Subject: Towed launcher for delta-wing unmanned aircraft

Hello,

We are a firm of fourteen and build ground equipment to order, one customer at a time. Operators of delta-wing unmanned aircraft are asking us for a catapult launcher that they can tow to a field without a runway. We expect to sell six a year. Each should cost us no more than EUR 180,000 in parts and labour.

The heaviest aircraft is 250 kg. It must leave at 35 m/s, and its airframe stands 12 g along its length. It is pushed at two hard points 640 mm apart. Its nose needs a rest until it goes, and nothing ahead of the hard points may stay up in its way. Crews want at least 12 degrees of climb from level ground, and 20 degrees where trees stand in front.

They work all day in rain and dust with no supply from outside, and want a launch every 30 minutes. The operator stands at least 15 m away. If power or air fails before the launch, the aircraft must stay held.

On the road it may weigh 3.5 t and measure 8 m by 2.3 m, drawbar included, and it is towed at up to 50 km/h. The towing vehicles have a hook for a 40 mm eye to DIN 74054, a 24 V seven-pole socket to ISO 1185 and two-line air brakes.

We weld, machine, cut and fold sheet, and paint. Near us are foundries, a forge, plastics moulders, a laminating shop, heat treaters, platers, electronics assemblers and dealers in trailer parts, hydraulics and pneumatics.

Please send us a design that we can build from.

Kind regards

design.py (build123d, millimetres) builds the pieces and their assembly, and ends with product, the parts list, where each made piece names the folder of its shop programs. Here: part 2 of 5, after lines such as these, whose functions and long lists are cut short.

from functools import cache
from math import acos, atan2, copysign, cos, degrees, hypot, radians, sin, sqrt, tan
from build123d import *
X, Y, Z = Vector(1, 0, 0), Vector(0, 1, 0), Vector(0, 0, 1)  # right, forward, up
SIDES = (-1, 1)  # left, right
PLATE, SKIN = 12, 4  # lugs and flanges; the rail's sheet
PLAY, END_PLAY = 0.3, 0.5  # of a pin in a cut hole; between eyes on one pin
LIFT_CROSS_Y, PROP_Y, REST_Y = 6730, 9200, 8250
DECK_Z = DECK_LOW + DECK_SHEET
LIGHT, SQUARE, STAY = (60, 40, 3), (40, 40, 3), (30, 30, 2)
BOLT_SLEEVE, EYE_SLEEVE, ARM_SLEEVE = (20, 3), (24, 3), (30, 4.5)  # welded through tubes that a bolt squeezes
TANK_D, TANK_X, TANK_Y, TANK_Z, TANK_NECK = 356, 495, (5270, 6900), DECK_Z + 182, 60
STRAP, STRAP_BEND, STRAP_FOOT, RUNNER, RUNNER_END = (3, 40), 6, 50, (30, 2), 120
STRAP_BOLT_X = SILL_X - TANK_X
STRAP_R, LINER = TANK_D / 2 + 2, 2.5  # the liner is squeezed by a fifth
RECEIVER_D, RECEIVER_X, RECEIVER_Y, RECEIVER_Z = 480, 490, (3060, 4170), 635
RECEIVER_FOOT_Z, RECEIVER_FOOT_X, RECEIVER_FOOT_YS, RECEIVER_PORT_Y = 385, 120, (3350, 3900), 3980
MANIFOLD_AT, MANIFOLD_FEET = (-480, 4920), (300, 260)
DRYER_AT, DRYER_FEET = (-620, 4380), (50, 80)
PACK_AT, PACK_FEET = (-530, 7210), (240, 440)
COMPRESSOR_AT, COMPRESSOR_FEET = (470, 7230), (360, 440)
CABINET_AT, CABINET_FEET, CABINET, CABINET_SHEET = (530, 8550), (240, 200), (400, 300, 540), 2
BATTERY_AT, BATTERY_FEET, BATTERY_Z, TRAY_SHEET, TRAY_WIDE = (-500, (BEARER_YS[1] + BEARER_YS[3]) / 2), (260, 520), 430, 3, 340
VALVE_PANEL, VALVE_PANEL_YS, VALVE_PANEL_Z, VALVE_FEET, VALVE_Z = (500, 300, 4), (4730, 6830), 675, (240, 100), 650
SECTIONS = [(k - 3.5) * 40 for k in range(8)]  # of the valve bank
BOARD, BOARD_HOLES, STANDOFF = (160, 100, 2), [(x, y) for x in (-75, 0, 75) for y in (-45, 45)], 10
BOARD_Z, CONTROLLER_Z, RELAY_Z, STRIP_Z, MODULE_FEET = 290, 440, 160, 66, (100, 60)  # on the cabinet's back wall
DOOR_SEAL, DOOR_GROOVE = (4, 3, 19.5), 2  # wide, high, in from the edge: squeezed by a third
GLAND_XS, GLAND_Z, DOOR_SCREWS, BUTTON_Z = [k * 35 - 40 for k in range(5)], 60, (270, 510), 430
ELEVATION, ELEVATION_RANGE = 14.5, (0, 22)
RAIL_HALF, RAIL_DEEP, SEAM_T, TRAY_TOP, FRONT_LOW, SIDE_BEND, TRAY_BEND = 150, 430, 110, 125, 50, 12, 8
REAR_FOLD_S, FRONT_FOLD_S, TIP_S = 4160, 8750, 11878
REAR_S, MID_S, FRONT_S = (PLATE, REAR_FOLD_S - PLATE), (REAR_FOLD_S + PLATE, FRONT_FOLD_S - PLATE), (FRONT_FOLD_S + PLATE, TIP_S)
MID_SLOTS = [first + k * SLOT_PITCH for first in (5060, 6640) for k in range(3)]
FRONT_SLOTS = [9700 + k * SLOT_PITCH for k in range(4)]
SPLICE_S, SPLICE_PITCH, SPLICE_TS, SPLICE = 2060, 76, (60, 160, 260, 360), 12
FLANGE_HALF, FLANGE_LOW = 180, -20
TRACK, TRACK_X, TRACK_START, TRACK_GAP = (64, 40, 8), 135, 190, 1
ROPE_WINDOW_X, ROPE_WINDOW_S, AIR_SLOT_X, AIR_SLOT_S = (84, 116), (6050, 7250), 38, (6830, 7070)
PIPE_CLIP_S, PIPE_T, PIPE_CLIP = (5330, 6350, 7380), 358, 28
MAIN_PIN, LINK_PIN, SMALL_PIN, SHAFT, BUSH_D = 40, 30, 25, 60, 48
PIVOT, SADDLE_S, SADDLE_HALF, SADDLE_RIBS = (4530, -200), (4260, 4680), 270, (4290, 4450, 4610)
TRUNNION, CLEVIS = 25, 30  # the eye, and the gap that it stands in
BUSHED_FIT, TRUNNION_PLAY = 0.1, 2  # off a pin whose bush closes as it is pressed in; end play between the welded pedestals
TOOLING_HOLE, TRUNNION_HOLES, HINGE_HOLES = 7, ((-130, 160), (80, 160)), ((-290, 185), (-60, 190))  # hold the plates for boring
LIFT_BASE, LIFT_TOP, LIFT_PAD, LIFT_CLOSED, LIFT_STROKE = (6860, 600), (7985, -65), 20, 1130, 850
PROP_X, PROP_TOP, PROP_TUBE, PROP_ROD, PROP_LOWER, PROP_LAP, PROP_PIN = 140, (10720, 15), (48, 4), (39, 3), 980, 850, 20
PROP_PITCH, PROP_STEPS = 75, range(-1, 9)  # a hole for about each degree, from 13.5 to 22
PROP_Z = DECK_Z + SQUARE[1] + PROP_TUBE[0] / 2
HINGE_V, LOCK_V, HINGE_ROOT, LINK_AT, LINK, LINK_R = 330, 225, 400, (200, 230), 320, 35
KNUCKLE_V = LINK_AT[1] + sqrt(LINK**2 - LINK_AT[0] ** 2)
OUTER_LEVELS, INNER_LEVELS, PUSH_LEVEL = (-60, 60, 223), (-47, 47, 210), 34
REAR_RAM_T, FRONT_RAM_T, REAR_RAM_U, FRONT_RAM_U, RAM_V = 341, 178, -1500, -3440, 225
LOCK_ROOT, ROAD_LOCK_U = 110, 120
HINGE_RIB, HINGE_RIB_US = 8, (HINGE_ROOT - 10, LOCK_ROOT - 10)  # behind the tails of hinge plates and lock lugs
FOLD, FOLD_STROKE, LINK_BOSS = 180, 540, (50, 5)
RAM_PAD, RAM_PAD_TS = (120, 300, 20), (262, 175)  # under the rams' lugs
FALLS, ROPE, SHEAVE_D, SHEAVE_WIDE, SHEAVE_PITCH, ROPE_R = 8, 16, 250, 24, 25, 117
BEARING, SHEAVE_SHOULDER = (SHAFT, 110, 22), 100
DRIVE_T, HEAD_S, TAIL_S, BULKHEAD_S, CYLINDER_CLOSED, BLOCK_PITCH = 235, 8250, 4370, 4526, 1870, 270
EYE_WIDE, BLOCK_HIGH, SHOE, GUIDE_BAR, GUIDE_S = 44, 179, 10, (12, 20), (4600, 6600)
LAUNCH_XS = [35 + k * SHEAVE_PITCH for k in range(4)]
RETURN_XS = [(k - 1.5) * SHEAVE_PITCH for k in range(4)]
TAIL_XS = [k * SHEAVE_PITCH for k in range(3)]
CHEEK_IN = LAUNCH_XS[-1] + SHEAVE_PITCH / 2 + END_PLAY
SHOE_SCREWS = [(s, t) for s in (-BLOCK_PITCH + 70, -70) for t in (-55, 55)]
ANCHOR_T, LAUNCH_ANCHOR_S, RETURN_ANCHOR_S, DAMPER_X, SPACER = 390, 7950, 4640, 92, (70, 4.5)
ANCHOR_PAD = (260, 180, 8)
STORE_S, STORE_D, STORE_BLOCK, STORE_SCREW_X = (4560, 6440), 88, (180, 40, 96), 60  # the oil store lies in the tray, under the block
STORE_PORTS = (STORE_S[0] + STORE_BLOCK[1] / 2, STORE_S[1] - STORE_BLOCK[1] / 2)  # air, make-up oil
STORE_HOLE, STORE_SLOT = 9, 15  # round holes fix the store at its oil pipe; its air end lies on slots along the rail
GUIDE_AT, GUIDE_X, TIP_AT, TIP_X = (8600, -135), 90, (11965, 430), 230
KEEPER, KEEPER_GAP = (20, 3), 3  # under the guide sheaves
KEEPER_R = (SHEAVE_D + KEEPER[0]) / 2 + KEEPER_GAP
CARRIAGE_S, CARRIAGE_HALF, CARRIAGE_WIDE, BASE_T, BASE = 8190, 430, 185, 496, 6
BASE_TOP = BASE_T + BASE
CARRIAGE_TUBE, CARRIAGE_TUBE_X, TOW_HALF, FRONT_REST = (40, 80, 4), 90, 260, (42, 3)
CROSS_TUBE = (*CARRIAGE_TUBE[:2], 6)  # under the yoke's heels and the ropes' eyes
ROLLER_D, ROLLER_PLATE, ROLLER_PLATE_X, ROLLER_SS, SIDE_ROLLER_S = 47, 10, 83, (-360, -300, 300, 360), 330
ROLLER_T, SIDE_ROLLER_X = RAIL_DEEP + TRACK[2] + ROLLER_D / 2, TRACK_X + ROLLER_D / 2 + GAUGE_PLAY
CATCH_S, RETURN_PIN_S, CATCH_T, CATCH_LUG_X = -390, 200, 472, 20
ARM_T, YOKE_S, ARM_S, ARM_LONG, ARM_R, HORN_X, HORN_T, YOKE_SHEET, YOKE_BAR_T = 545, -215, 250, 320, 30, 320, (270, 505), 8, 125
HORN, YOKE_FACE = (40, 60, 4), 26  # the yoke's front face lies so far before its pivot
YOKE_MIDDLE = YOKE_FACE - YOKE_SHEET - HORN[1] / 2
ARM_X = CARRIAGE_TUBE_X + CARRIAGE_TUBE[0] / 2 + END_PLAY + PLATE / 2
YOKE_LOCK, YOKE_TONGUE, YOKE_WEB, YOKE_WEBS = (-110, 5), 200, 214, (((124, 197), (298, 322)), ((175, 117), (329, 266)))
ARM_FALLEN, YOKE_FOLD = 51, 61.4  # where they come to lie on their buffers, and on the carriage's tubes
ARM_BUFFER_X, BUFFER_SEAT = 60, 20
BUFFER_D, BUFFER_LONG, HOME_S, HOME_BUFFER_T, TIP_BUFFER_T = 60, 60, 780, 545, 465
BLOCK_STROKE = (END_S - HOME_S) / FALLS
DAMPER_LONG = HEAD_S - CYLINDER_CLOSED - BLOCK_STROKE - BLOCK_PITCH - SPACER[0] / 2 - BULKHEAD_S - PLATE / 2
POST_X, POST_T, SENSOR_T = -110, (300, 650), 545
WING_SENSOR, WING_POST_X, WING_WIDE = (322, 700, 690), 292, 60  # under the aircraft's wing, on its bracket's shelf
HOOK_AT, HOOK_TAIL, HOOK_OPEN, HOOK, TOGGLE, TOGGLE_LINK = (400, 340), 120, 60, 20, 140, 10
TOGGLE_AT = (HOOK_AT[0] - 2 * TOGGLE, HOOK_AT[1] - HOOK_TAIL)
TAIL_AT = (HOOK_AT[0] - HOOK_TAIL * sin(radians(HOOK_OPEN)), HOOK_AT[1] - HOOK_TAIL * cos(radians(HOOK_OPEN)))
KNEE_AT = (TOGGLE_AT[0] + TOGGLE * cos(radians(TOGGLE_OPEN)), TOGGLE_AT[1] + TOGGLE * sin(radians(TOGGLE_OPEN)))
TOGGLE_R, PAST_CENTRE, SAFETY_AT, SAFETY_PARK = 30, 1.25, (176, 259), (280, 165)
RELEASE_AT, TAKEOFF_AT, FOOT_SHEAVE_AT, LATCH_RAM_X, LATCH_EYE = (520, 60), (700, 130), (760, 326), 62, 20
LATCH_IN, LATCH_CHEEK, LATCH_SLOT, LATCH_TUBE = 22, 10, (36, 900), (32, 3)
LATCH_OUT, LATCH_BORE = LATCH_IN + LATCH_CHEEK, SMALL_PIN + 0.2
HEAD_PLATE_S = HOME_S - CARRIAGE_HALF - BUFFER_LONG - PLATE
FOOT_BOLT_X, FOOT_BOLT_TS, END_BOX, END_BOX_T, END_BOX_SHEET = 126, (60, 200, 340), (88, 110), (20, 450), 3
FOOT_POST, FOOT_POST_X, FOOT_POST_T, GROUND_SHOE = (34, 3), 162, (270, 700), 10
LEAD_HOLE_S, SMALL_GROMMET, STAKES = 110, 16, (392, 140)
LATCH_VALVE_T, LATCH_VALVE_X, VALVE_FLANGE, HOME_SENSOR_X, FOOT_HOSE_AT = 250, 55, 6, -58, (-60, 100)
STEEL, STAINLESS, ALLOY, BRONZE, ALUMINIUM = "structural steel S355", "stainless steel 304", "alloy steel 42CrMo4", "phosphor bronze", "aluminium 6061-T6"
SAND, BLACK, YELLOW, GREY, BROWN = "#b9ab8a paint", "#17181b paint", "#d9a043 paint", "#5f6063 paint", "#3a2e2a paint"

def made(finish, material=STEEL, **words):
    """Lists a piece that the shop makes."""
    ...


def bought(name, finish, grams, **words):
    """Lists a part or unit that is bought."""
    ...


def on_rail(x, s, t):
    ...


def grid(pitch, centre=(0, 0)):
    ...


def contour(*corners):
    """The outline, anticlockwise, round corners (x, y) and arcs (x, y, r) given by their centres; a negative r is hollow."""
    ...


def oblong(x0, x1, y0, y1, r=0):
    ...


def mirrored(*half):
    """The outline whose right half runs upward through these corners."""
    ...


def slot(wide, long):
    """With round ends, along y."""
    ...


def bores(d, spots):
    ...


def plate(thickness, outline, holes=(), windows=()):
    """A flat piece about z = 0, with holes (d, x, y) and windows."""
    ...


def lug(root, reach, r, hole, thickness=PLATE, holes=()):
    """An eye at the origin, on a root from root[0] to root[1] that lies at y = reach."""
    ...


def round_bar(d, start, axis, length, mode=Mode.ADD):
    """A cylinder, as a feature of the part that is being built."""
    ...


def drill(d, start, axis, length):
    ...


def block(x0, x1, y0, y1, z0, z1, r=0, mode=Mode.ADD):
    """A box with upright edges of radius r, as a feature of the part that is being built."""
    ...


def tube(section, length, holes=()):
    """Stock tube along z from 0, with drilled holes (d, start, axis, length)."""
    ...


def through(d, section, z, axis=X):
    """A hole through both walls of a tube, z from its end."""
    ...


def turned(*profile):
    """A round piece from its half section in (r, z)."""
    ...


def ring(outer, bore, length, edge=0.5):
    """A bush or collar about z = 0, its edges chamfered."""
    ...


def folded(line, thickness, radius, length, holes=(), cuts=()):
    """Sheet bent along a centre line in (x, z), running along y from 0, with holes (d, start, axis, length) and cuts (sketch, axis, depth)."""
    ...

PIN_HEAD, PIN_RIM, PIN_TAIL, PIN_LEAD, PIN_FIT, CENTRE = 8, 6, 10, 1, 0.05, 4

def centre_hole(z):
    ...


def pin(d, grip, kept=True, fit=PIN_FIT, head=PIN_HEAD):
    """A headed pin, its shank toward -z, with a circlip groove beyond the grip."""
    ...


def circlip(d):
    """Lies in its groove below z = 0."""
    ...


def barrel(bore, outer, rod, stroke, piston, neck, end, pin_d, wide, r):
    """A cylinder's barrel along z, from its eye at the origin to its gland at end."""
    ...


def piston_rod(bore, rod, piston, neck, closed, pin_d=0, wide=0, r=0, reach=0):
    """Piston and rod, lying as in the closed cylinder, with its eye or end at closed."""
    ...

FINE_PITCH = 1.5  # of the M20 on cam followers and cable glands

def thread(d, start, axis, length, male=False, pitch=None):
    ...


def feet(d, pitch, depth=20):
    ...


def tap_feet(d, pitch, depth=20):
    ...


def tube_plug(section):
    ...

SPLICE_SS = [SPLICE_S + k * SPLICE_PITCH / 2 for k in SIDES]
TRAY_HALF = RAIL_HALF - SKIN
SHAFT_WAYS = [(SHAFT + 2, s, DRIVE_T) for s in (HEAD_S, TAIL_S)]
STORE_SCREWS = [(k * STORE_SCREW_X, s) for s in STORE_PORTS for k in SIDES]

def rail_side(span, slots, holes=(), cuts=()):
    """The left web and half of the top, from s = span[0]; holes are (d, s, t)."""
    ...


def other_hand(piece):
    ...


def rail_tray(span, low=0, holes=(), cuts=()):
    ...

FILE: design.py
@made(SAND)
def make_middle_right_side():
    return other_hand(rail_side(MID_S, MID_SLOTS, SHAFT_WAYS))


@made(SAND)
def make_front_left_side():
    return rail_side(FRONT_S, FRONT_SLOTS)


@made(SAND)
def make_front_right_side():
    return other_hand(make_front_left_side())


@made(SAND)
def make_rear_tray():
    return rail_tray(REAR_S, holes=[(13.5, (-RAIL_HALF, s - REAR_S[0], SPLICE_TS[0]), X, 2 * RAIL_HALF) for s in SPLICE_SS])


@made(SAND)
def make_middle_tray():
    """With a window for each launch rope, a slot for the main air hose, and the oil store's holes and slots."""
    windows = [(oblong(*sorted(s * x for x in ROPE_WINDOW_X), *(end - MID_S[0] for end in ROPE_WINDOW_S), 12), Z, SKIN) for s in SIDES]
    windows.append((oblong(-AIR_SLOT_X, AIR_SLOT_X, *(end - MID_S[0] for end in AIR_SLOT_S), 30), Z, SKIN))
    windows += [(Pos(x, s - MID_S[0]) * slot(STORE_HOLE, STORE_SLOT), Z, SKIN) for x, s in STORE_SCREWS[:2]]
    holes = bores(STORE_HOLE, STORE_SCREWS[2:]) + bores(32, [(0, s) for s in STORE_PORTS])
    return rail_tray(MID_S, holes=[(d, (x, s - MID_S[0], 0), Z, SKIN) for d, x, s in holes], cuts=windows)


@made(SAND)
def make_front_tray():
    return rail_tray(FRONT_S, FRONT_LOW)


def diaphragm(low):
    """The rail's inside, with its corners relieved."""
    top, x = RAIL_DEEP - SKIN, TRAY_HALF - SKIN
    return mirrored((x - 12, low + SKIN), (x, low + SKIN + 12), (x, TRAY_TOP + 2), (TRAY_HALF, TRAY_TOP + 6), (TRAY_HALF, top - 16), (TRAY_HALF - 16, top))


@made(BROWN)
def make_rear_rib():
    return plate(SKIN, diaphragm(0), windows=[oblong(-100, 100, 50, 375, 50)])


@made(BROWN)
def make_front_rib():
    return plate(SKIN, diaphragm(FRONT_LOW), windows=[oblong(-100, 100, FRONT_LOW + 50, 375, 50)])


@made(BROWN)
def make_hinge_rib():
    """Takes the side thrust of the rear section's hinge plates or lock lugs."""
    return plate(HINGE_RIB, diaphragm(0), windows=[oblong(-70, 70, 90, 340, 50)])


@made(BROWN)
def make_floor_rib():
    """Backs the middle section's lowest front hinge plate; the moving block goes in over it."""
    x = TRAY_HALF - SKIN
    return plate(PLATE, mirrored((x - 12, SKIN), (x, SKIN + 12), (x, TRAY_TOP), (x - 14, TRAY_TOP), (x - 34, 115, -20)))


@made(SAND)
def make_fold_flange():
    """Its window passes the moving block."""
    window = mirrored((118, 105, 10), (133, 135, -5), (141, 145, 5), (141, 325, 5), (133, 335, -5), (118, 360, 10))
    return plate(PLATE, oblong(-FLANGE_HALF, FLANGE_HALF, FLANGE_LOW, RAIL_DEEP, 10), windows=[window, oblong(-100, 100, 20, 65, 20)])


@made(BROWN)
def make_foot_flange():
    """Open at the top for the latch."""
    right = [(FLANGE_HALF - 10, FLANGE_LOW + 10, 10), (FLANGE_HALF - 10, RAIL_DEEP - 10, 10), (LATCH_SLOT[0], RAIL_DEEP), (LATCH_SLOT[0], 395), (85, 375, -20), (85, 32, -20)]
    return plate(PLATE, mirrored(*right), [(12, s * FOOT_BOLT_X, t) for s in SIDES for t in FOOT_BOLT_TS])


@made(BROWN)
def make_splice_plate():
    return plate(SPLICE, oblong(-65, 65, SPLICE_TS[0] - 30, SPLICE_TS[-1] + 30, 8), [(12, s - SPLICE_S, t) for s in SPLICE_SS for t in SPLICE_TS])


@made(BROWN)
def make_splice_packer():
    return plate(SKIN, oblong(-65, 65, SPLICE_TS[1] - 30, SPLICE_TS[-1] + 30, 8), [(13.5, s - SPLICE_S, t) for s in SPLICE_SS for t in SPLICE_TS[1:]])


def track(length):
    high, wide, wall = TRACK
    with BuildPart() as part:
        with BuildSketch():
            add(mirrored((high / 2, 0), (high / 2, wide), (high / 2 - wall, wide), (high / 2 - wall, wall)))
        extrude(amount=length)
    return part.part


@made("stainless steel", STAINLESS)
def make_rear_track():
    return track(REAR_FOLD_S - TRACK_GAP - TRACK_START)


@made("stainless steel", STAINLESS)
def make_middle_track():
    return track(FRONT_FOLD_S - REAR_FOLD_S)


@made("stainless steel", STAINLESS)
def make_front_track():
    return track(TIP_S - FRONT_FOLD_S - 2 * TRACK_GAP)


@made(SAND)
def make_tip_plate():
    return plate(PLATE, oblong(-RAIL_HALF, RAIL_HALF, FRONT_LOW - 5, 500, 8), [(12, 0, TIP_BUFFER_T)], [oblong(-70, 90, 120, 360, 40)])


@made("#6b604f paint")
def make_tip_cheek():
    return plate(PLATE, contour((-250, -300, 15), (0, -300, 15), (0, 0, 58), (-250, -35, 15)), [(SHAFT + PLAY, 0, 0)])


@made(BROWN)
def make_sensor_post():
    return tube(SQUARE, POST_T[1] - POST_T[0], [through(18.5, SQUARE, SENSOR_T - POST_T[0], Y)])


SENSOR, SENSOR_NOSE = "ultrasonic sensor M18, 30 to 500 mm, 24 V PNP", 14


@bought(SENSOR, "nickel", 120, threads=[thread(18, (0, 0, 0), -Z, 60, True)])
def make_sensor():
    """Its face lies behind the buffer's whole give."""
    return turned((0, -60), (9, -60), (9, 0), (13, 0), (13, 4), (9, 4), (9, SENSOR_NOSE), (0, SENSOR_NOSE))


@bought("lock nut M18 x 1", "nickel", 8, threads=[thread(18, (0, 0, 0), Z, 4)])
def make_sensor_nut():
    with BuildPart() as part:
        with BuildSketch():
            RegularPolygon(12, 6, major_radius=False)
            Circle(9, mode=Mode.SUBTRACT)
        extrude(amount=4)
    return part.part


@made(BROWN)
def make_wing_bracket():
    """Holds the sensor that looks for the aircraft; the carriage passes inside it, and the yoke above."""
    x, _, t = WING_SENSOR
    foot, shelf = RAIL_HALF + SKIN / 2, t - SKIN / 2
    line = [(foot, 300), (foot, 400), (WING_POST_X, 400), (WING_POST_X, shelf), (x + 18, shelf)]
    return folded(line, SKIN, 6, WING_WIDE, [(18.5, (x, WING_WIDE / 2, t - SKIN), Z, SKIN)])


@bought("rubber buffer 60 x 60 with M12 stud", "black rubber", 260, threads=[thread(12, (0, 0, 0), -Z, 16, True)])
def make_buffer():
    return turned((0, -16), (6, -16), (6, 0), (BUFFER_D / 2, 0), (BUFFER_D / 2 - 10, BUFFER_LONG - 6, 6), (0, BUFFER_LONG))


@bought("twin pipe clamp 12 mm, DIN 3015", "black plastic", 40)
def make_pipe_clip():
    with BuildPart() as part:
        block(-15, 15, -26, 26, 0, PIPE_CLIP, 3)
        drill(9, (0, 0, 0), Z, PIPE_CLIP)
        for s in SIDES:
            drill(12.2, (-15, s * 14, 16), X, 30)
    return part.part


# ---------------------------------------------------------------- elevation

LIFT = "hydraulic cylinder 110/60 x 850 with load-holding valve, 160 bar"
LIFT_FROM, LIFT_TO = Vector(0, *LIFT_BASE), on_rail(0, *LIFT_TOP)
PROP_FROM, PROP_TO = Vector(0, PROP_Y, PROP_Z), on_rail(0, *PROP_TOP)
PROP_LONG, PROP_END = (PROP_TO - PROP_FROM).length, 25
PROP_ANGLE = (PROP_TO - PROP_FROM).get_angle(Y)
PROP_BOLT = PROP_LOWER - 125
PROP_ROD_FROM = PROP_LOWER - PROP_LAP


@made(SAND)
def make_saddle_plate():
    return plate(PLATE, oblong(-SADDLE_HALF, SADDLE_HALF, *(s - PIVOT[0] for s in SADDLE_S), 15), windows=[oblong(-100, 100, -200, 80, 40)])


@made("#6b604f paint")
def make_saddle_rib():
    """One of the three curved ribs on the left."""
    out = SADDLE_HALF - 8
    return plate(PLATE, contour((TRAY_HALF, 12), (TRAY_HALF + 12, 0), (out, 0), (out - 420, 80, 422), (RAIL_HALF + 8, 408), (RAIL_HALF, 408), (RAIL_HALF, SEAM_T - 2), (TRAY_HALF, SEAM_T - 6)))


@made(SAND)
def make_saddle_gusset():
    """On the right they stay under the fold's hinge"""
    return plate(PLATE, contour((TRAY_HALF, 12), (TRAY_HALF + 12, 0), (SADDLE_HALF - 8, 0), (SADDLE_HALF - 8, 15), (TRAY_HALF + 15, SEAM_T - 10), (TRAY_HALF, SEAM_T - 10)))


@made(SAND)
def make_trunnion():
    return lug((-220, 130), -PIVOT[1] - PLATE, 60, BUSH_D, TRUNNION, bores(TOOLING_HOLE, TRUNNION_HOLES))


@made("bronze", BRONZE)
def make_trunnion_bush():
    return ring(BUSH_D + 0.05, MAIN_PIN, CLEVIS - TRUNNION_PLAY)


@made(SAND)
def make_lift_pad():
    return plate(LIFT_PAD, oblong(-128, 128, -140, 140, 15))


@made(SAND)
def make_lift_top_lug():
    return lug((-115, 115), -LIFT_TOP[1] - LIFT_PAD, 44, MAIN_PIN + PLAY)


@bought(LIFT, "#5c4a40 paint", 42000)
def make_lift_barrel():
    return barrel(110, 130, 60, LIFT_STROKE, 54, 62, 1030, MAIN_PIN, CLEVIS - 1, 42)


@bought(LIFT, "chrome", 26000)
def make_lift_rod():
    return piston_rod(110, 60, 54, 62, LIFT_CLOSED, MAIN_PIN, CLEVIS - 1, 40, 70)


@made("steel", ALLOY)
def make_pivot_pin():
    return pin(MAIN_PIN, CLEVIS + 2 * PLATE, fit=BUSHED_FIT)


@made(BROWN)
def make_prop_tube():
    return tube(PROP_TUBE, PROP_LOWER + PROP_END, [through(20.3, PROP_TUBE, PROP_END), through(12.5, PROP_TUBE, PROP_END + PROP_BOLT)])


@made(GREY)
def make_prop_rod():
    length = PROP_LONG - PROP_ROD_FROM
    settings = [through(12.5, PROP_ROD, PROP_BOLT - PROP_ROD_FROM - k * PROP_PITCH) for k in PROP_STEPS]
    return tube(PROP_ROD, length + PROP_END, [*settings, through(20.3, PROP_ROD, length)])


@made(SAND)
def make_prop_top_lug():
    return lug((-60, 60), FRONT_LOW - PROP_TOP[1], 22, PROP_PIN + PLAY)


@bought("ball lock pin 20 x 55", "stainless steel", 230, material=STAINLESS)
def make_prop_pin():
    return pin(PROP_PIN, 55, kept=False, head=14)


# ---------------------------------------------------------------- folds

FRONT_RAM, REAR_RAM = "hydraulic cylinder 80/45 x 540 with stop tube and rod extension, 160 bar", "hydraulic cylinder 80/45 x 540, 160 bar"
HINGE_GRIP = OUTER_LEVELS[2] - OUTER_LEVELS[0] + PLATE + 1
OUTER_GRIP, INNER_GRIP = 2 * OUTER_LEVELS[1] + PLATE, 2 * INNER_LEVELS[1] + PLATE
BASE_EYE, ROD_EYE = 2 * INNER_LEVELS[1] - PLATE - 1, 2 * PUSH_LEVEL - PLATE - 1
FOLD_OUT = FOLD_STROKE - 10  # how far the rams stand out with the rail straight


def fold_ram_closed(u):
    return hypot(u, KNUCKLE_V - RAM_V) - FOLD_OUT


@made(SAND)
def make_hinge_plate():
    """Folded for the road, the holes beside the hinge line up and take the lock pin."""
    road_lock = (-ROAD_LOCK_U, HINGE_V)
    outline = contour((-HINGE_ROOT, RAIL_HALF), (-PLATE, RAIL_HALF), (-PLATE, FLANGE_HALF + 5), (0, HINGE_V, 50), (*road_lock, 32), (-HINGE_ROOT, RAIL_HALF + 25))
    return plate(PLATE, outline, [(BUSH_D, 0, HINGE_V), *bores(LINK_PIN + PLAY, [(-LINK_AT[0], LINK_AT[1]), road_lock]), *bores(TOOLING_HOLE, HINGE_HOLES)])


@made("bronze", BRONZE)
def make_hinge_bush():
    """Stands out on both sides, as the thrust face."""
    return ring(BUSH_D + 0.05, MAIN_PIN, PLATE + 0.9)


@made(SAND)
def make_lock_lug():
    outline = contour((-LOCK_ROOT, RAIL_HALF), (-PLATE, RAIL_HALF), (-PLATE, FLANGE_HALF + 3), (0, LOCK_V, 35), (-LOCK_ROOT, RAIL_HALF + 15))
    return plate(PLATE, outline, [(LINK_PIN + PLAY, 0, LOCK_V)])


@made(SAND)
def make_fold_link():
    return plate(PLATE, contour((0, 0, LINK_R), (LINK, 0, LINK_R)), bores(LINK_PIN + PLAY, [(0, 0), (LINK, 0)]))


@made(SAND)
def make_guide_link_boss():
    return tube(LINK_BOSS, 2 * INNER_LEVELS[1] - PLATE)


@made(SAND)
def make_push_link_boss():
    return tube(LINK_BOSS, 2 * PUSH_LEVEL - PLATE)


@made(SAND)
def make_ram_lug():
    return lug((-55, 55), RAIL_HALF + RAM_PAD[2] - RAM_V, 35, LINK_PIN + PLAY)


@made(SAND)
def make_ram_pad():
    """Spreads the ram's thrust over the web."""
    wide, high, thickness = RAM_PAD
    return plate(thickness, oblong(-wide / 2, wide / 2, -high / 2, high / 2, 12))


@made(SAND)
def make_pad_packer():
    """Fills the step between tray and web under the front pad."""
    return plate(SKIN, oblong(-RAM_PAD[0] / 2, RAM_PAD[0] / 2, RAM_PAD_TS[1] - RAM_PAD[1] / 2, SEAM_T - 2, 12))


@made("steel", ALLOY)
def make_hinge_pin():
    return pin(MAIN_PIN, HINGE_GRIP, fit=BUSHED_FIT, head=30)


@made("zinc steel", ALLOY)
def make_lock_pin():
    return pin(LINK_PIN, HINGE_GRIP, kept=False, head=30)


@made("zinc steel", ALLOY)
def make_guide_link_pin():
    return pin(LINK_PIN, OUTER_GRIP)


@made("zinc steel", ALLOY)
def make_link_pin():
    return pin(LINK_PIN, INNER_GRIP)


@bought(FRONT_RAM, GREY, 27000)
def make_front_ram_barrel():
    return barrel(80, 100, 45, FOLD_STROKE, 60, 55, 1500, LINK_PIN, BASE_EYE, 32)


@bought(FRONT_RAM, "chrome", 24000)
def make_front_ram_rod():
    return piston_rod(80, 45, 60, 55, fold_ram_closed(FRONT_RAM_U), LINK_PIN, ROD_EYE, 32, 50)


@bought(REAR_RAM, GREY, 17000)
def make_rear_ram_barrel():
    return barrel(80, 100, 45, FOLD_STROKE, 60, 55, 800, LINK_PIN, BASE_EYE, 32)


@bought(REAR_RAM, "chrome", 12000)
def make_rear_ram_rod():
    return piston_rod(80, 45, 60, 55, fold_ram_closed(REAR_RAM_U), LINK_PIN, ROD_EYE, 32, 50)


# ---------------------------------------------------------------- launch drive

CYLINDER = "air-over-oil cylinder 160/90 x 1330, air 200 bar, oil cushion 370 long at 350 bar, with piloted vent valve"
SHEAVE_BEARING = "ball bearing BL212 ZZ C3, maximum type, 60 x 110 x 22"
SHAFT_FIT, SEAT_FIT, GROOVE_R, SHEAVE_HOLES = 0.02, 0.05, ROPE / 2 + 0.5, (25, 164, 8)
HEAD_GRIP, TIP_GRIP = 2 * (RAIL_HALF + PLATE), 2 * TIP_X + SHEAVE_PITCH
GUIDE_CHEEK_X = GUIDE_X + (SHEAVE_PITCH + PLATE) / 2 + END_PLAY
GUIDE_GRIP = 2 * GUIDE_CHEEK_X + PLATE
TAIL_SPACER_XS = (SHEAVE_PITCH / 2 - TAIL_XS[0], SHEAVE_PITCH / 2 + TAIL_XS[-1])  # out from the middle: left, right
SHOE_X, BLOCK_SEAT = CHEEK_IN + PLATE, SHAFT - 0.07


@made("anodised aluminium", ALUMINIUM)
def make_sheave():
    """The bearing is pressed in from +z against the shoulder."""
    half, rim, seat, shoulder = SHEAVE_WIDE / 2, SHEAVE_D / 2, (BEARING[1] - SEAT_FIT) / 2, SHEAVE_SHOULDER / 2
    with BuildPart() as part:
        add(turned((shoulder, -half), (rim, -half), (rim, -GROOVE_R), (ROPE_R, 0, -GROOVE_R), (rim, GROOVE_R), (rim, half), (seat + 0.5, half), (seat, half - 0.5),
                   (seat, -BEARING[2] / 2), (shoulder, -BEARING[2] / 2)))
        with PolarLocations(SHEAVE_HOLES[1] / 2, SHEAVE_HOLES[2]):
            Hole(SHEAVE_HOLES[0] / 2)
    return part.part


@bought(SHEAVE_BEARING, "steel", 450)
def make_outer_race():
    half = BEARING[2] / 2
    return turned((38.05, -half), (BEARING[1] / 2, -half), (BEARING[1] / 2, half), (38.05, half), (38.05, 4), (42.05, 0), (38.05, -4))


@bought(SHEAVE_BEARING, "steel", 350)
def make_inner_race():
    """Drawn as one with the shim ring of 1.5 on each side of it"""
    half = SHEAVE_PITCH / 2
    return turned((SHAFT / 2, -half), (38, -half), (38, -4), (42, 0), (38, 4), (38, half), (SHAFT / 2, half))


@bought(CYLINDER, GREY, 108000)
def make_launch_barrel():
    return barrel(160, 190, 90, BLOCK_STROKE, 99, 140, 1690, SHAFT, EYE_WIDE, 65)


@bought(CYLINDER, "chrome", 62000)
def make_launch_rod():
    return piston_rod(160, 90, 99, 140, CYLINDER_CLOSED, SHAFT, EYE_WIDE, 65, 140)


@made("steel", ALLOY)
def make_head_shaft():
    """Through both webs. One carries the fixed launch sheaves and the cylinder's base, the other the tail sheaves."""
    return pin(SHAFT, HEAD_GRIP, fit=SHAFT_FIT)


@made("steel", ALLOY)
def make_guide_shaft():
    return pin(SHAFT, GUIDE_GRIP, fit=SHAFT_FIT)


@made("steel", ALLOY)
def make_tip_shaft():
    return pin(SHAFT, TIP_GRIP, fit=SHAFT_FIT)


@made("steel", ALLOY)
def make_foot_shaft():
    return pin(SHAFT, 2 * LATCH_OUT, fit=SHAFT_FIT)


@made("steel", ALLOY)
def make_block_shaft():
    r = (SHAFT - SHAFT_FIT) / 2
    return turned(*centre_hole(-SHOE_X), (r - PIN_LEAD, -SHOE_X), (r, PIN_LEAD - SHOE_X), (r, SHOE_X - PIN_LEAD), (r - PIN_LEAD, SHOE_X), (0, SHOE_X))


@made(BLACK)
def make_block_cheek():
    outline = oblong(-BLOCK_PITCH - 65, 65, 2 - BLOCK_HIGH / 2, BLOCK_HIGH / 2 - 2, 30)
    return plate(PLATE, outline, [(BLOCK_SEAT, 0, 0), (BLOCK_SEAT, -BLOCK_PITCH, 0), (70, -BLOCK_PITCH / 2, 0), *bores(8, SHOE_SCREWS)])


@made("black plastic", "acetal (POM)")
def make_block_shoe():
    """Slides between the guide bars, and keeps the shafts in."""
    with BuildPart() as part:
        extrude(oblong(-BLOCK_PITCH - 65, 65, -BLOCK_HIGH / 2, BLOCK_HIGH / 2, 15), amount=SHOE, dir=Z)
        with Locations(*[(*spot, SHOE) for spot in SHOE_SCREWS]):
            CounterSinkHole(4.5, 9, counter_sink_angle=90)
    return part.part


def spacer(inner, outer):
    """Tube between two faces on a sheave shaft."""
    return tube(SPACER, outer - inner - END_PLAY)


BLOCK_SPACER_X, HEAD_SPACER_X = RETURN_XS[-1] + SHEAVE_PITCH / 2, LAUNCH_XS[-2] + SHEAVE_PITCH / 2


@made("zinc steel")
def make_block_spacer():
    return spacer(BLOCK_SPACER_X, CHEEK_IN)


@made("zinc steel")
def make_head_spacer():
    return spacer(HEAD_SPACER_X, TRAY_HALF)


@made("zinc steel")
def make_left_tail_spacer():
    return spacer(TAIL_SPACER_XS[0], TRAY_HALF)

@made("zinc steel")
def make_right_tail_spacer():
    return spacer(TAIL_SPACER_XS[1], TRAY_HALF)


@made("zinc steel")
def make_guide_spacer():
    return spacer(SHEAVE_PITCH / 2 - GUIDE_X, GUIDE_X - SHEAVE_PITCH / 2)


@made(BLACK)
def make_tip_spacer():
    return spacer(RAIL_HALF + PLATE, TIP_X - SHEAVE_PITCH / 2)


@made("zinc steel")
def make_foot_spacer():
    return spacer(SHEAVE_PITCH / 2, LATCH_IN)


@made(BROWN)
def make_guide_bar():
    with BuildPart() as part:
        with BuildSketch():
            Rectangle(*GUIDE_BAR)
        extrude(amount=GUIDE_S[1] - GUIDE_S[0])
    return part.part


@made(SAND)
def make_head_doubler():
    return plate(PLATE, oblong(-75, 75, -100, 100, 25), [(SHAFT + PLAY, 0, 0)])


@made(BROWN)
def make_bulkhead():
    """Stiffens the box over the pivot, and takes the blow of the end dampers."""
    windows = [oblong(-70, 70, 90, 165, 15), oblong(-70, 70, 320, 395, 15)]
    return plate(PLATE, diaphragm(0), bores(12, [(s * DAMPER_X, DRIVE_T) for s in SIDES]), windows)


@made(SAND)
def make_tail_doubler():
    """Fits between the saddle's ribs, and under the hinge plates."""
    return plate(PLATE, oblong(-70, 70, -48, 48, 20), [(SHAFT + PLAY, 0, 0)])


@made(BROWN)
def make_anchor_pad():
    wide, long, thickness = ANCHOR_PAD
    return plate(thickness, oblong(-wide / 2, wide / 2, -long / 2, long / 2, 15))


@made(BROWN)
def make_rope_anchor():
    """Each rope is set to length by an adjustable splice here."""
    return lug((-70, 70), RAIL_DEEP - SKIN - ANCHOR_PAD[2] - ANCHOR_T, 24, 24)


@made(SAND)
def make_guide_cheek():
    top = -GUIDE_AT[1]
    return plate(PLATE, contour((0, -KEEPER_R, 16), (125, top - 10), (125, top), (-125, top), (-125, top - 10)), [(SHAFT + PLAY, 0, 0)])


@made(SAND)
def make_rope_keeper():
    """Keeps the slack launch ropes in the guide sheaves' grooves."""
    return tube(KEEPER, GUIDE_GRIP - 2 * PLATE)


@bought("hydraulic shock absorber 56 x 75 stroke, M12 stud", BLACK, 3200, threads=[thread(12, (0, 0, 0), -Z, PLATE, True)])
def make_end_damper():
    """Backs up the cylinder's cushion."""
    return turned((0, -PLATE), (6, -PLATE), (6, 0), (28, 0), (28, DAMPER_LONG - 20), (10, DAMPER_LONG - 20), (10, DAMPER_LONG - 15), (22, DAMPER_LONG - 15), (22, DAMPER_LONG), (0, DAMPER_LONG))


@bought("twin air-oil tank with floating pistons, 2 x 9.3 l, 16 bar, with quick exhaust", "aluminium", 32000, threads=[thread(8, (*spot, 0), Z, 20) for spot in STORE_SCREWS])
def make_oil_store():
    """Takes the oil that the launch drives out of the cylinder; air behind its pistons pushes it back."""
    wide, long, high = STORE_BLOCK
    with BuildPart() as part:
        for s in STORE_PORTS:
            block(-wide / 2, wide / 2, s - long / 2, s + long / 2, 0, high, 4)
        for k in SIDES:
            round_bar(STORE_D, (k * (STORE_D / 2 + 1), STORE_PORTS[0], high / 2), Y, STORE_PORTS[1] - STORE_PORTS[0])
        for spot in STORE_SCREWS:
            drill(8, (*spot, 0), Z, 20)
    return part.part


# ---------------------------------------------------------------- carriage

FOLLOWER = "caged cam follower 47 x 24, M20 x 1.5 stud"
TUBE_TOP, TUBE_END = BASE_TOP + CARRIAGE_TUBE[1], CARRIAGE_HALF - CARRIAGE_TUBE[0]
ROLLER_LOW, HEEL, YOKE_ROOT = RAIL_DEEP + 4, BASE_TOP - ARM_T, 65
TOW_S = TUBE_END + CARRIAGE_TUBE[0] / 2
ARM_BAR = (TUBE_TOP + BUFFER_SEAT + BUFFER_LONG + FRONT_REST[0] / 2 - ARM_T) / cos(radians(ARM_FALLEN))


@made(BLACK)
def make_carriage_base():
    outline = oblong(-CARRIAGE_WIDE, CARRIAGE_WIDE, -CARRIAGE_HALF, CARRIAGE_HALF, 10)
    windows = [oblong(-55, 55, -310, -100, 30), oblong(-55, 55, -70, 130, 30), *[oblong(s * 150 - 22, s * 150 + 22, -150, 200, 20) for s in SIDES]]
    return plate(BASE, outline, bores(20.2, grid((2 * SIDE_ROLLER_X, 2 * SIDE_ROLLER_S))), windows)


@made(BLACK)
def make_roller_plate():
    low, end = ROLLER_LOW - ROLLER_T, CARRIAGE_HALF - 4
    outline = mirrored((230, low + 30), (255, low), (end, low), (end, BASE_T - ROLLER_T))
    return plate(ROLLER_PLATE, outline, [(20.2, s, 0) for s in ROLLER_SS])


@made(BLACK)
def make_bumper_plate():
    x = ROLLER_PLATE_X - ROLLER_PLATE / 2
    return plate(ROLLER_PLATE, oblong(-x, x, ROLLER_LOW - BASE_T, 0))


@made(BLACK)
def make_carriage_tube():
    holes = ((ARM_SLEEVE[0], YOKE_S, ARM_T), (20.3, ARM_S, ARM_T), (20.3, YOKE_S + YOKE_LOCK[0], ARM_T + YOKE_LOCK[1]))
    return tube(CARRIAGE_TUBE, 2 * TUBE_END, [(d, (-CARRIAGE_TUBE[0] / 2, (BASE_TOP + TUBE_TOP) / 2 - t, TUBE_END + s), X, CARRIAGE_TUBE[0]) for d, s, t in holes])


@made(BLACK)
def make_arm_sleeve():
    return tube(ARM_SLEEVE, CARRIAGE_TUBE[0])


@made(BLACK)
def make_carriage_cross():
    return tube(CROSS_TUBE, 2 * CARRIAGE_WIDE)


@made(BLACK)
def make_tow_beam():
    return tube(CROSS_TUBE, 2 * TOW_HALF, [through(EYE_SLEEVE[0], CROSS_TUBE, TOW_HALF + s * TIP_X) for s in SIDES])


@made(BLACK)
def make_eye_sleeve():
    return tube(EYE_SLEEVE, CARRIAGE_TUBE[0])


@bought("eye bolt M16 x 65, grade 8", BLACK, 330, threads=[thread(16, (0, 0, 0), -Z, 65, True)])
def make_eye_bolt():
    with BuildPart() as part:
        add(turned((0, -65), (8, -65), (8, 0), (17, 0), (17, 8), (0, 8)))
        round_bar(58, (-7, 0, 33), X, 14)
        drill(32, (-7, 0, 33), X, 14)
    return part.part


@made(BLACK)
def make_catch_lug():
    return lug((-35, 50), BASE_T - CATCH_T, 22, SMALL_PIN, ROLLER_PLATE)


CATCH_PIN = (SMALL_PIN + 0.04, 2 * CATCH_LUG_X + ROLLER_PLATE)


@made("steel", ALLOY)
def make_catch_pin():
    r, half = CATCH_PIN[0] / 2, CATCH_PIN[1] / 2
    return turned(*centre_hole(-half), (r - PIN_LEAD, -half), (r, PIN_LEAD - half), (r, half - PIN_LEAD), (r - PIN_LEAD, half), (0, half))


@bought(FOLLOWER, "steel", 200, threads=[thread(20, (0, 0, -4), -Z, 32, True, FINE_PITCH)])
def make_roller_stud():
    return turned((0, -36), (10, -36), (10, 0), (16, 0), (16, 11), (12, 11), (12, 35), (16, 35), (16, 37), (0, 37))


@bought(FOLLOWER, "steel", 190)
def make_roller():
    return turned((12.03, 11.1), (ROLLER_D / 2, 11.1), (ROLLER_D / 2, 34.9), (12.03, 34.9))


@made(BLACK)
def make_yoke_plate():
    """The two slanted arms and their cross bar."""
    inner, knee = ARM_X - PLATE / 2 + 1, HORN_X + HORN[0] / 2
    outline = mirrored((inner - 8, YOKE_BAR_T - 8, -8), (inner, YOKE_ROOT), (175, YOKE_ROOT), (185, 120), (knee, 270), (knee, 325), (knee - 45, 325), (60, YOKE_BAR_T + 32))
    windows = [contour(*[(s * x, t, 8) for x, t in ((160, 178), (180, 178), (250, 250))][::s]) for s in SIDES]
    return plate(YOKE_SHEET, outline, windows=windows)


@made(BLACK)
def make_yoke_lug():
    """Its heel stands on the carriage's cross tube and takes the thrust; the rear plate sits in its slot."""
    front, rear = YOKE_MIDDLE + HORN[1] / 2, YOKE_MIDDLE - HORN[1] / 2
    back, seat, heel = rear - YOKE_SHEET, TUBE_TOP - ARM_T, -TUBE_END - YOKE_S
    outline = contour((heel - 35, seat), (heel + 5, seat), (heel + 25, -20), (0, 0, 34), (front, 55), (front, YOKE_TONGUE), (rear, YOKE_TONGUE), (rear, YOKE_ROOT), (back, YOKE_ROOT),
                      (back, YOKE_TONGUE), (back - 15, YOKE_TONGUE), (heel - 35, seat + 25))
    return plate(PLATE, outline, bores(20 + PLAY, [(0, 0), YOKE_LOCK]))


@made(BLACK)
def make_yoke_web():
    """Closes a slanted arm into a box, above and below."""
    return plate(SKIN, oblong(-YOKE_WEB / 2, YOKE_WEB / 2, -HORN[1] / 2, HORN[1] / 2))


@bought("ball lock pin 20 x 55, with ring", "stainless steel", 230, material=STAINLESS)
def make_yoke_pin():
    """Keeps the yoke up while the carriage brakes; it is pulled to fold the yoke for the road."""
    return pin(PROP_PIN, 55, kept=False, head=12)


@made(BLACK)
def make_horn():
    return tube(HORN, HORN_T[1] - HORN_T[0])


@bought("ribbed tube plug 60 x 40", "black plastic", 18, material="HDPE")
def make_horn_plug():
    x, y, wall = HORN[0] / 2, HORN[1] / 2, HORN[2]
    with BuildPart() as part:
        block(-x, x, -y, y, 0, 8, 2 * wall)
        block(wall - x, x - wall, wall - y, y - wall, -16, 0, wall)
    return part.part


@made(BLACK)
def make_front_arm():
    outline = contour((-70, HEEL), (-45, HEEL), (0, 0, ARM_R), (0, ARM_LONG, ARM_R), (-ARM_R, 30), (-70, HEEL + 20))
    return plate(PLATE, outline, [(20 + PLAY, 0, 0), (24, 0, 150)])


@made(BLACK)
def make_front_rest():
    """One carries the load's nose; the other lands on the buffers."""
    return tube(FRONT_REST, 2 * ARM_X - PLATE)


@made(BLACK)
def make_buffer_seat():
    half = ARM_BUFFER_X + BUFFER_D / 2
    return plate(BUFFER_SEAT, oblong(-half, half, -BUFFER_D / 2, BUFFER_D / 2, 20), [(12, s * ARM_BUFFER_X, 0) for s in SIDES])


# ---------------------------------------------------------------- latch and foot

RELEASE, TAKEOFF = "air cylinder 40/16 x 150, 100 bar, spring return", "hydraulic damper 40/16 x 120"
LINK_OUT = HOOK / 2 + END_PLAY + TOGGLE_LINK
EYE_IN = LATCH_RAM_X - LATCH_EYE / 2
KNEE_GRIP, STUD_GRIP = LINK_OUT + EYE_IN + LATCH_EYE, LATCH_OUT + EYE_IN + LATCH_EYE
KNEE_SHUT, TOGGLE_STOP = (tuple(Vector(TOGGLE_AT) + Vector(spot).rotate(Axis.Z, -PAST_CENTRE))[:2] for spot in ((TOGGLE, 0), (95, -TOGGLE_R - SMALL_PIN / 2)))
TAIL_SHUT = (HOOK_AT[0], TOGGLE_AT[1])
RELEASE_CLOSED, TAKEOFF_CLOSED = (Vector(RELEASE_AT) - Vector(KNEE_SHUT)).length, (Vector(TAKEOFF_AT) - Vector(TAIL_SHUT)).length
RELEASE_OUT, TAKEOFF_OUT = (Vector(RELEASE_AT) - Vector(KNEE_AT)).length - RELEASE_CLOSED, (Vector(TAKEOFF_AT) - Vector(TAIL_AT)).length - TAKEOFF_CLOSED
LATCH_PIN_HOLE = SMALL_PIN + PLAY


def ground_t(s):
    """The top of the ground shoe, in the rail's own measures."""
    return (GROUND_SHOE - on_rail(0, s, 0).Z) / cos(radians(ELEVATION))


@made(BROWN)
def make_latch_cheek():
    """Its head stands above the rail and carries the home buffer."""
    outline = contour((0, 140), (330, 140), (500, 40, 22), (720, 90, 22), (800, 350, 70), (HEAD_PLATE_S, 420), (HEAD_PLATE_S, 595), (HEAD_PLATE_S + 40, 600),
                      (HEAD_PLATE_S + 40, 620), (140, 605, 15), (130, 470), (40, 425), (0, 425))
    way = contour((*KNEE_SHUT, 25), (*TAIL_SHUT, 25), (*KNEE_AT, 25))
    holes = [*bores(LATCH_PIN_HOLE, (HOOK_AT, TOGGLE_AT, TOGGLE_STOP, RELEASE_AT, TAKEOFF_AT)), *bores(PROP_PIN + PLAY, (SAFETY_AT, SAFETY_PARK)), (SHAFT + PLAY, *FOOT_SHEAVE_AT), (150, 580, 255)]
    return plate(LATCH_CHEEK, outline, holes, [way])


@made("blackened steel", ALLOY)
def make_hook():
    """Drawn shut: its horn stands before the carriage's catch pin."""
    face, top = HOME_S + CATCH_S + CATCH_PIN[0] / 2 - HOOK_AT[0] + 0.1, BASE_T - 6 - HOOK_AT[1]
    outline = contour((0, -HOOK_TAIL, 28), (10, 0, 48), (face + 24, top - 10, 10), (face, top), (face - 12, 85, -12), (0, 0, 42))
    return plate(HOOK, outline, bores(LATCH_BORE, [(0, 0), (0, -HOOK_TAIL)]))


def toggle_link(thickness, hole):
    return plate(thickness, contour((0, 0, TOGGLE_R), (TOGGLE, 0, TOGGLE_R)), bores(hole, [(0, 0), (TOGGLE, 0)]))


@made("blackened steel", ALLOY)
def make_rear_toggle():
    return toggle_link(HOOK, LATCH_BORE)


@made("blackened steel", ALLOY)
def make_front_toggle():
    return toggle_link(TOGGLE_LINK, SMALL_PIN)


@made("steel", ALLOY)
def make_latch_pin():
    """For the hook, for the rear toggle, and as the toggle's stop."""
    return pin(SMALL_PIN, 2 * LATCH_OUT)


@bought("ball lock pin 20 x 65, with ring", "stainless steel", 260, material=STAINLESS)
def make_safety_pin():
    """Holds the rear toggle past centre while the load is put on and the tanks are charged; drawn in its parking hole."""
    return pin(PROP_PIN, 65, kept=False, head=12)


@made("steel", ALLOY)
def make_knee_pin():
    """Pressed into both front toggles, like the pin of a chain."""
    return pin(SMALL_PIN, KNEE_GRIP, fit=-0.04)


@made("zinc steel", ALLOY)
def make_latch_stud():
    return pin(SMALL_PIN, STUD_GRIP)


@made("zinc steel")
def make_latch_spacer():
    return tube(LATCH_TUBE, LATCH_IN - HOOK / 2 - END_PLAY)


@made("zinc steel")
def make_knee_spacer():
    return tube(LATCH_TUBE, EYE_IN - LINK_OUT - END_PLAY)


@made("zinc steel")
def make_stud_spacer():
    return tube(LATCH_TUBE, EYE_IN - LATCH_OUT - END_PLAY)


@bought(RELEASE, "aluminium", 900)
def make_release_barrel():
    return barrel(40, 48, 16, RELEASE_OUT + 1, 24, 32, 250, SMALL_PIN, LATCH_EYE, 21)


@bought(RELEASE, "chrome", 500)
def make_release_rod():
    return piston_rod(40, 16, 24, 32, RELEASE_CLOSED - 1, SMALL_PIN, LATCH_EYE, 21, 32)


@bought(TAKEOFF, BLACK, 1800)
def make_takeoff_barrel():
    return barrel(40, 48, 16, TAKEOFF_OUT + 2, 24, 32, 240, SMALL_PIN, LATCH_EYE, 21)


@bought(TAKEOFF, "chrome", 600)
def make_takeoff_rod():
    return piston_rod(40, 16, 24, 32, TAKEOFF_CLOSED - 1, SMALL_PIN, LATCH_EYE, 21, 32)


@made(BROWN)
def make_head_plate():
    return plate(PLATE, oblong(-80, 80, -42, 42, 8), [(12, 0, 0), (18.5, HOME_SENSOR_X, 0)])


@made(BROWN)
def make_end_plate():
    holes = [(13.5, s * FOOT_BOLT_X, t) for s in SIDES for t in FOOT_BOLT_TS] + [(8, s * LATCH_VALVE_X, LATCH_VALVE_T) for s in SIDES] + [(40, *FOOT_HOSE_AT)]
    return plate(PLATE, oblong(-FLANGE_HALF, FLANGE_HALF, FLANGE_LOW, RAIL_DEEP, 10), holes)


@made(BROWN)
def make_end_box():
    """Covers the latch valve; open below for the leads."""
    (half, deep), sheet, brim = END_BOX, END_BOX_SHEET, FOOT_BOLT_X + 17
    line = [(-brim, sheet / 2), (-half, sheet / 2), (-half, deep), (half, deep), (half, sheet / 2), (brim, sheet / 2)]
    return folded(line, sheet, 6, END_BOX_T[1] - END_BOX_T[0], [(13.5, (s * FOOT_BOLT_X, t - END_BOX_T[0], 0), Z, sheet) for s in SIDES for t in FOOT_BOLT_TS])


@made("#a89890 paint")
def make_end_box_lid():
    return plate(END_BOX_SHEET, oblong(-END_BOX[0] - 5, END_BOX[0] + 5, -END_BOX[1] - 5, 0, 5))


@made(BROWN)
def make_foot_post():
    return tube(FOOT_POST, FOOT_POST_T[1] - FOOT_POST_T[0])


@bought("ribbed tube plug 34 round", "black plastic", 6, material="HDPE")
def make_post_plug():
    return tube_plug(FOOT_POST)


@made(BROWN)
def make_shoe_gusset():
    return plate(GROUND_SHOE, contour((-140, ground_t(-140)), (-PLATE, ground_t(-PLATE)), (-PLATE, 110), (-30, 110), (-140, ground_t(-140) + 15)))


@made(SAND)
def make_ground_shoe():
    """Four stakes of 30, driven through it on site, take the recoil that the feet's friction leaves."""
    return plate(GROUND_SHOE, oblong(-222, 222, -165, 60, 20), bores(32, grid(STAKES, (0, -52))))


@bought("solenoid valve 3/2 G1/4, 100 bar, 24 V 5 W, shut without current", "black plastic", 450)
def make_latch_valve():
    with BuildPart() as part:
        block(-70, 70, -20, 20, 0, VALVE_FLANGE, 5)
        block(-35, 35, -30, 30, VALVE_FLANGE, 45, 3)
        round_bar(36, (0, 30, 26), Y, 50)
        for s in SIDES:
            drill(9, (s * LATCH_VALVE_X, 0, 0), Z, VALVE_FLANGE)
    return part.part


@bought("circlip DIN 471, 25", "blackened steel", 2, material="spring steel", flexible=True)
def make_latch_circlip():
    return circlip(SMALL_PIN)


@bought("circlip DIN 471, 30", "blackened steel", 3, material="spring steel", flexible=True)
def make_link_circlip():
    return circlip(LINK_PIN)


@bought("circlip DIN 471, 40", "blackened steel", 6, material="spring steel", flexible=True)
def make_main_circlip():
    return circlip(MAIN_PIN)


@bought("circlip DIN 471, 60", "blackened steel", 13, material="spring steel", flexible=True)
def make_shaft_circlip():
    return circlip(SHAFT)


# ---------------------------------------------------------------- air, oil and controls

TANK_LONG, RECEIVER_LONG = TANK_Y[1] - TANK_Y[0], RECEIVER_Y[1] - RECEIVER_Y[0]
RECEIVER_FEET = [(k * RECEIVER_FOOT_X, y - RECEIVER_Y[0], RECEIVER_FOOT_Z - RECEIVER_Z) for y in RECEIVER_FOOT_YS for k in SIDES]
RECEIVER_PORT = (0, RECEIVER_PORT_Y - RECEIVER_Y[0], RECEIVER_D / 2 + 15)
CABINET_BACK = -CABINET[0] / 2
BOARD_POSTS = [(y, BOARD_Z + z) for y, z in BOARD_HOLES]
MODULE_SCREWS = [spot for z in (CONTROLLER_Z, RELAY_Z, STRIP_Z) for spot in grid(MODULE_FEET, (0, z))]
DOOR_HOLES = grid(DOOR_SCREWS, (0, CABINET[2] / 2))


@bought("composite air cylinder 115 l, 200 bar", "#a39b88 paint", 62000, threads=[thread(50, (0, 0, TANK_NECK), Z, 55)])
def make_tank():
    r = TANK_D / 2
    return turned((0, TANK_NECK + 55), (25, TANK_NECK + 55), (25, TANK_NECK), (120, TANK_NECK), (r - 150, 190, 150), (r - 150, TANK_LONG - 150, 150), (0, TANK_LONG))


@bought("full-bore cylinder valve DN32, 200 bar, with burst disc and dome guard", "#2b2a30 paint", 4000, threads=[thread(50, (0, 0, TANK_NECK), Z, 50, True)])
def make_tank_valve():
    return turned((0, -70), (24, -70), (24, -30), (38, -30), (38, 15), (70, 22), (118, 50), (120, TANK_NECK), (25, TANK_NECK), (25, TANK_NECK + 50), (0, TANK_NECK + 50))


@bought("cylinder band clamp 360 mm with two feet", BROWN, 950)
def make_tank_strap():
    r, low = STRAP_R + STRAP[0] / 2, DECK_Z - TANK_Z
    x = r + STRAP[0] / 2 + STRAP_BEND
    y, end = low + STRAP[0] + STRAP_BEND, r + STRAP_FOOT
    section = contour((x, y, STRAP[0] + STRAP_BEND), (end, low), (end, low + STRAP[0]), (x, y, -STRAP_BEND), (0, 0, r + STRAP[0] / 2), (-x, y, -STRAP_BEND),
                      (-end, low + STRAP[0]), (-end, low), (-x, y, STRAP[0] + STRAP_BEND), (0, 0, -STRAP_R))
    with BuildPart() as part:
        extrude(Plane.XZ * section, amount=STRAP[1] / 2, both=True)
        for s in SIDES:
            drill(11, (s * STRAP_BOLT_X, 0, low), Z, STRAP[0])
    return part.part


@bought("rubber strip 40 x 2.5", "black rubber", 70, material="rubber EPDM")
def make_strap_liner():
    """Bonded inside the band, which squeezes it on the upper half of the tank."""
    with BuildPart() as part:
        with BuildSketch(Plane.XZ):
            Circle(STRAP_R)
            Circle(STRAP_R - LINER, mode=Mode.SUBTRACT)
            Rectangle(2 * STRAP_R, STRAP_R, align=(Align.CENTER, Align.MIN), mode=Mode.INTERSECT)
        extrude(amount=STRAP[1] / 2, both=True)
    return part.part


@bought("air receiver 160 l, 11 bar, on feet", "#23282e paint", 52000, threads=[*[thread(12, foot, Z, 22) for foot in RECEIVER_FEET], thread(24, RECEIVER_PORT, -Z, 25)])
def make_receiver():
    r = RECEIVER_D / 2
    with BuildPart() as part:
        revolve(contour((0, 0), (r - 90, 120, 90), (r - 90, RECEIVER_LONG - 120, 90), (0, RECEIVER_LONG)), Axis.Y)
        for y in (200, RECEIVER_LONG / 2 + 80, RECEIVER_LONG - 150):
            round_bar(RECEIVER_D + 6, (0, y - 12, 0), Y, 24)  # bands
        for x, y, z in RECEIVER_FEET:
            block(x - 25, x + 25, y - 25, y + 25, z, z + 70)
            drill(12, (x, y, z), Z, 22)
        round_bar(50, RECEIVER_PORT, -Z, 30)
        drill(24, RECEIVER_PORT, -Z, 25)
    return part.part


@bought("receiver head with relief valve, gauge and ball valves, 11 bar", "#b9b6a8 paint", 2500, threads=[thread(24, (0, 0, 0), -Z, 20, True)])
def make_receiver_head():
    with BuildPart() as part:
        round_bar(24, (0, 0, 0), -Z, 20)
        round_bar(42, (0, 0, 0), Z, 70)
        round_bar(36, (-110, 0, 55), X, 220)
        for x, d, high in ((-85, 30, 90), (0, 26, 60), (85, 32, 100)):
            round_bar(d, (x, 0, 55), Z, high)
        round_bar(63, (0, -15, 130), Y, 30)  # gauge
    return part.part


@bought("air manifold 200 bar: main valve DN40, charge, dump and return valves 24 V 20 W, return orifice 1.2 mm, regulators 80 and 10 bar, pressure sensor, relief valve 175 bar", "#33353a paint", 18000, threads=feet(10, MANIFOLD_FEET))
def make_manifold():
    with BuildPart() as part:
        block(-170, 170, -150, 150, 0, 25, 10)
        block(-140, 140, -110, 110, 25, 150, 8)
        for x, y in grid((170, 130)):
            round_bar(62, (x, y, 150), Z, 85)
            round_bar(30, (x, y, 235), Z, 35)
        block(-50, 50, -32, 110, 150, 215, 6)  # the tanks' ports
        round_bar(70, (140, 70, 98), X, 25)  # the main outlet
        tap_feet(10, MANIFOLD_FEET)
    return part.part


@bought("air dryer with filter and drain, 200 bar", "#77787a paint", 6000, threads=feet(10, DRYER_FEET))
def make_dryer():
    with BuildPart() as part:
        block(-45, 45, -120, 60, 0, 25, 8)
        round_bar(96, (-40, -135, -170), Z, 330)
        round_bar(108, (-40, -135, -178), Z, 22)
        round_bar(60, (-40, -135, 160), Z, 35)
        tap_feet(10, DRYER_FEET)
    return part.part


@bought("hydraulic power pack 24 V 3 kW, 9 l/min at 160 bar, 12 l tank", "#26262c paint", 48000, threads=feet(10, PACK_FEET))
def make_power_pack():
    with BuildPart() as part:
        block(-160, 160, -250, 250, 0, 25, 10)
        block(-150, 150, -240, 40, 25, 190, 25)
        round_bar(60, (-70, -150, 190), Z, 25)
        round_bar(140, (0, 40, 105), Y, 200)
        tap_feet(10, PACK_FEET)
    return part.part


@bought("diesel air compressor 200 bar, 200 l/min, with clutch 24 V 40 W", "#3d3b38 paint", 110000, threads=feet(10, COMPRESSOR_FEET))
def make_compressor():
    with BuildPart() as part:
        block(-230, 230, -260, 260, 0, 30, 15)
        block(-190, 190, 20, 240, 30, 300, 30)  # engine
        block(-120, 120, -230, -30, 30, 170, 20)  # crankcase
        round_bar(200, (0, -30, 140), Y, 50)  # clutch guard
        for x in (-65, 65):
            round_bar(70, (x, -130, 170), Z, 130)
            for fin in range(5):
                round_bar(110, (x, -130, 190 + 22 * fin), Z, 8)
        for y in (-220, 40):
            round_bar(22, (-215, y, 30), Z, 420)  # lifting frame
        round_bar(26, (-215, -235, 450), Y, 290)
        tap_feet(10, COMPRESSOR_FEET)
    return part.part


@bought("battery pack 24 V 120 Ah in a case, with isolator and fuses of 200 A and 20 A", "#1c1d20 plastic", 68000, threads=feet(10, BATTERY_FEET))
def make_battery():
    with BuildPart() as part:
        block(-155, 155, -290, 290, 0, 205, 15)
        block(-160, 160, -295, 295, 205, 225, 18)
        tap_feet(10, BATTERY_FEET)
    return part.part


@bought("hydraulic valve bank, eight sections with port relief valves, coils 24 V 20 W, with hand levers", "#2c2b33 paint", 17000, threads=feet(10, VALVE_FEET))
def make_valve_bank():
    with BuildPart() as part:
        block(-170, 170, -70, 70, 0, 70, 6)
        for x in SECTIONS:
            round_bar(36, (x, -130, 35), Y, 230)
            round_bar(10, (x, 100, 35), Y, 110)
            round_bar(24, (x, 210, 35), Y, 30)
        tap_feet(10, VALVE_FEET)
    return part.part


@bought("pilot valve island, five stations, 24 V 2 W", "#2c2b33 paint", 2500, threads=feet(10, VALVE_FEET))
def make_valve_island():
    with BuildPart() as part:
        block(-140, 140, -65, 65, 0, 30, 6)
        for k in range(-2, 3):
            block(44 * k - 18, 44 * k + 18, -55, 55, 30, 65, 3)
        tap_feet(10, VALVE_FEET)
    return part.part


@bought("foam door gasket 4 x 3", "black foam", 6, material="foam")
def make_door_seal():
    (wide, high, edge), half, top = DOOR_SEAL, CABINET[1] / 2, CABINET[2]
    with BuildPart() as part:
        with BuildSketch():
            add(oblong(edge - half, half - edge, edge, top - edge, 2 + wide))
            add(oblong(edge + wide - half, half - edge - wide, edge + wide, top - edge - wide, 2), mode=Mode.SUBTRACT)
        extrude(amount=high)
    return part.part
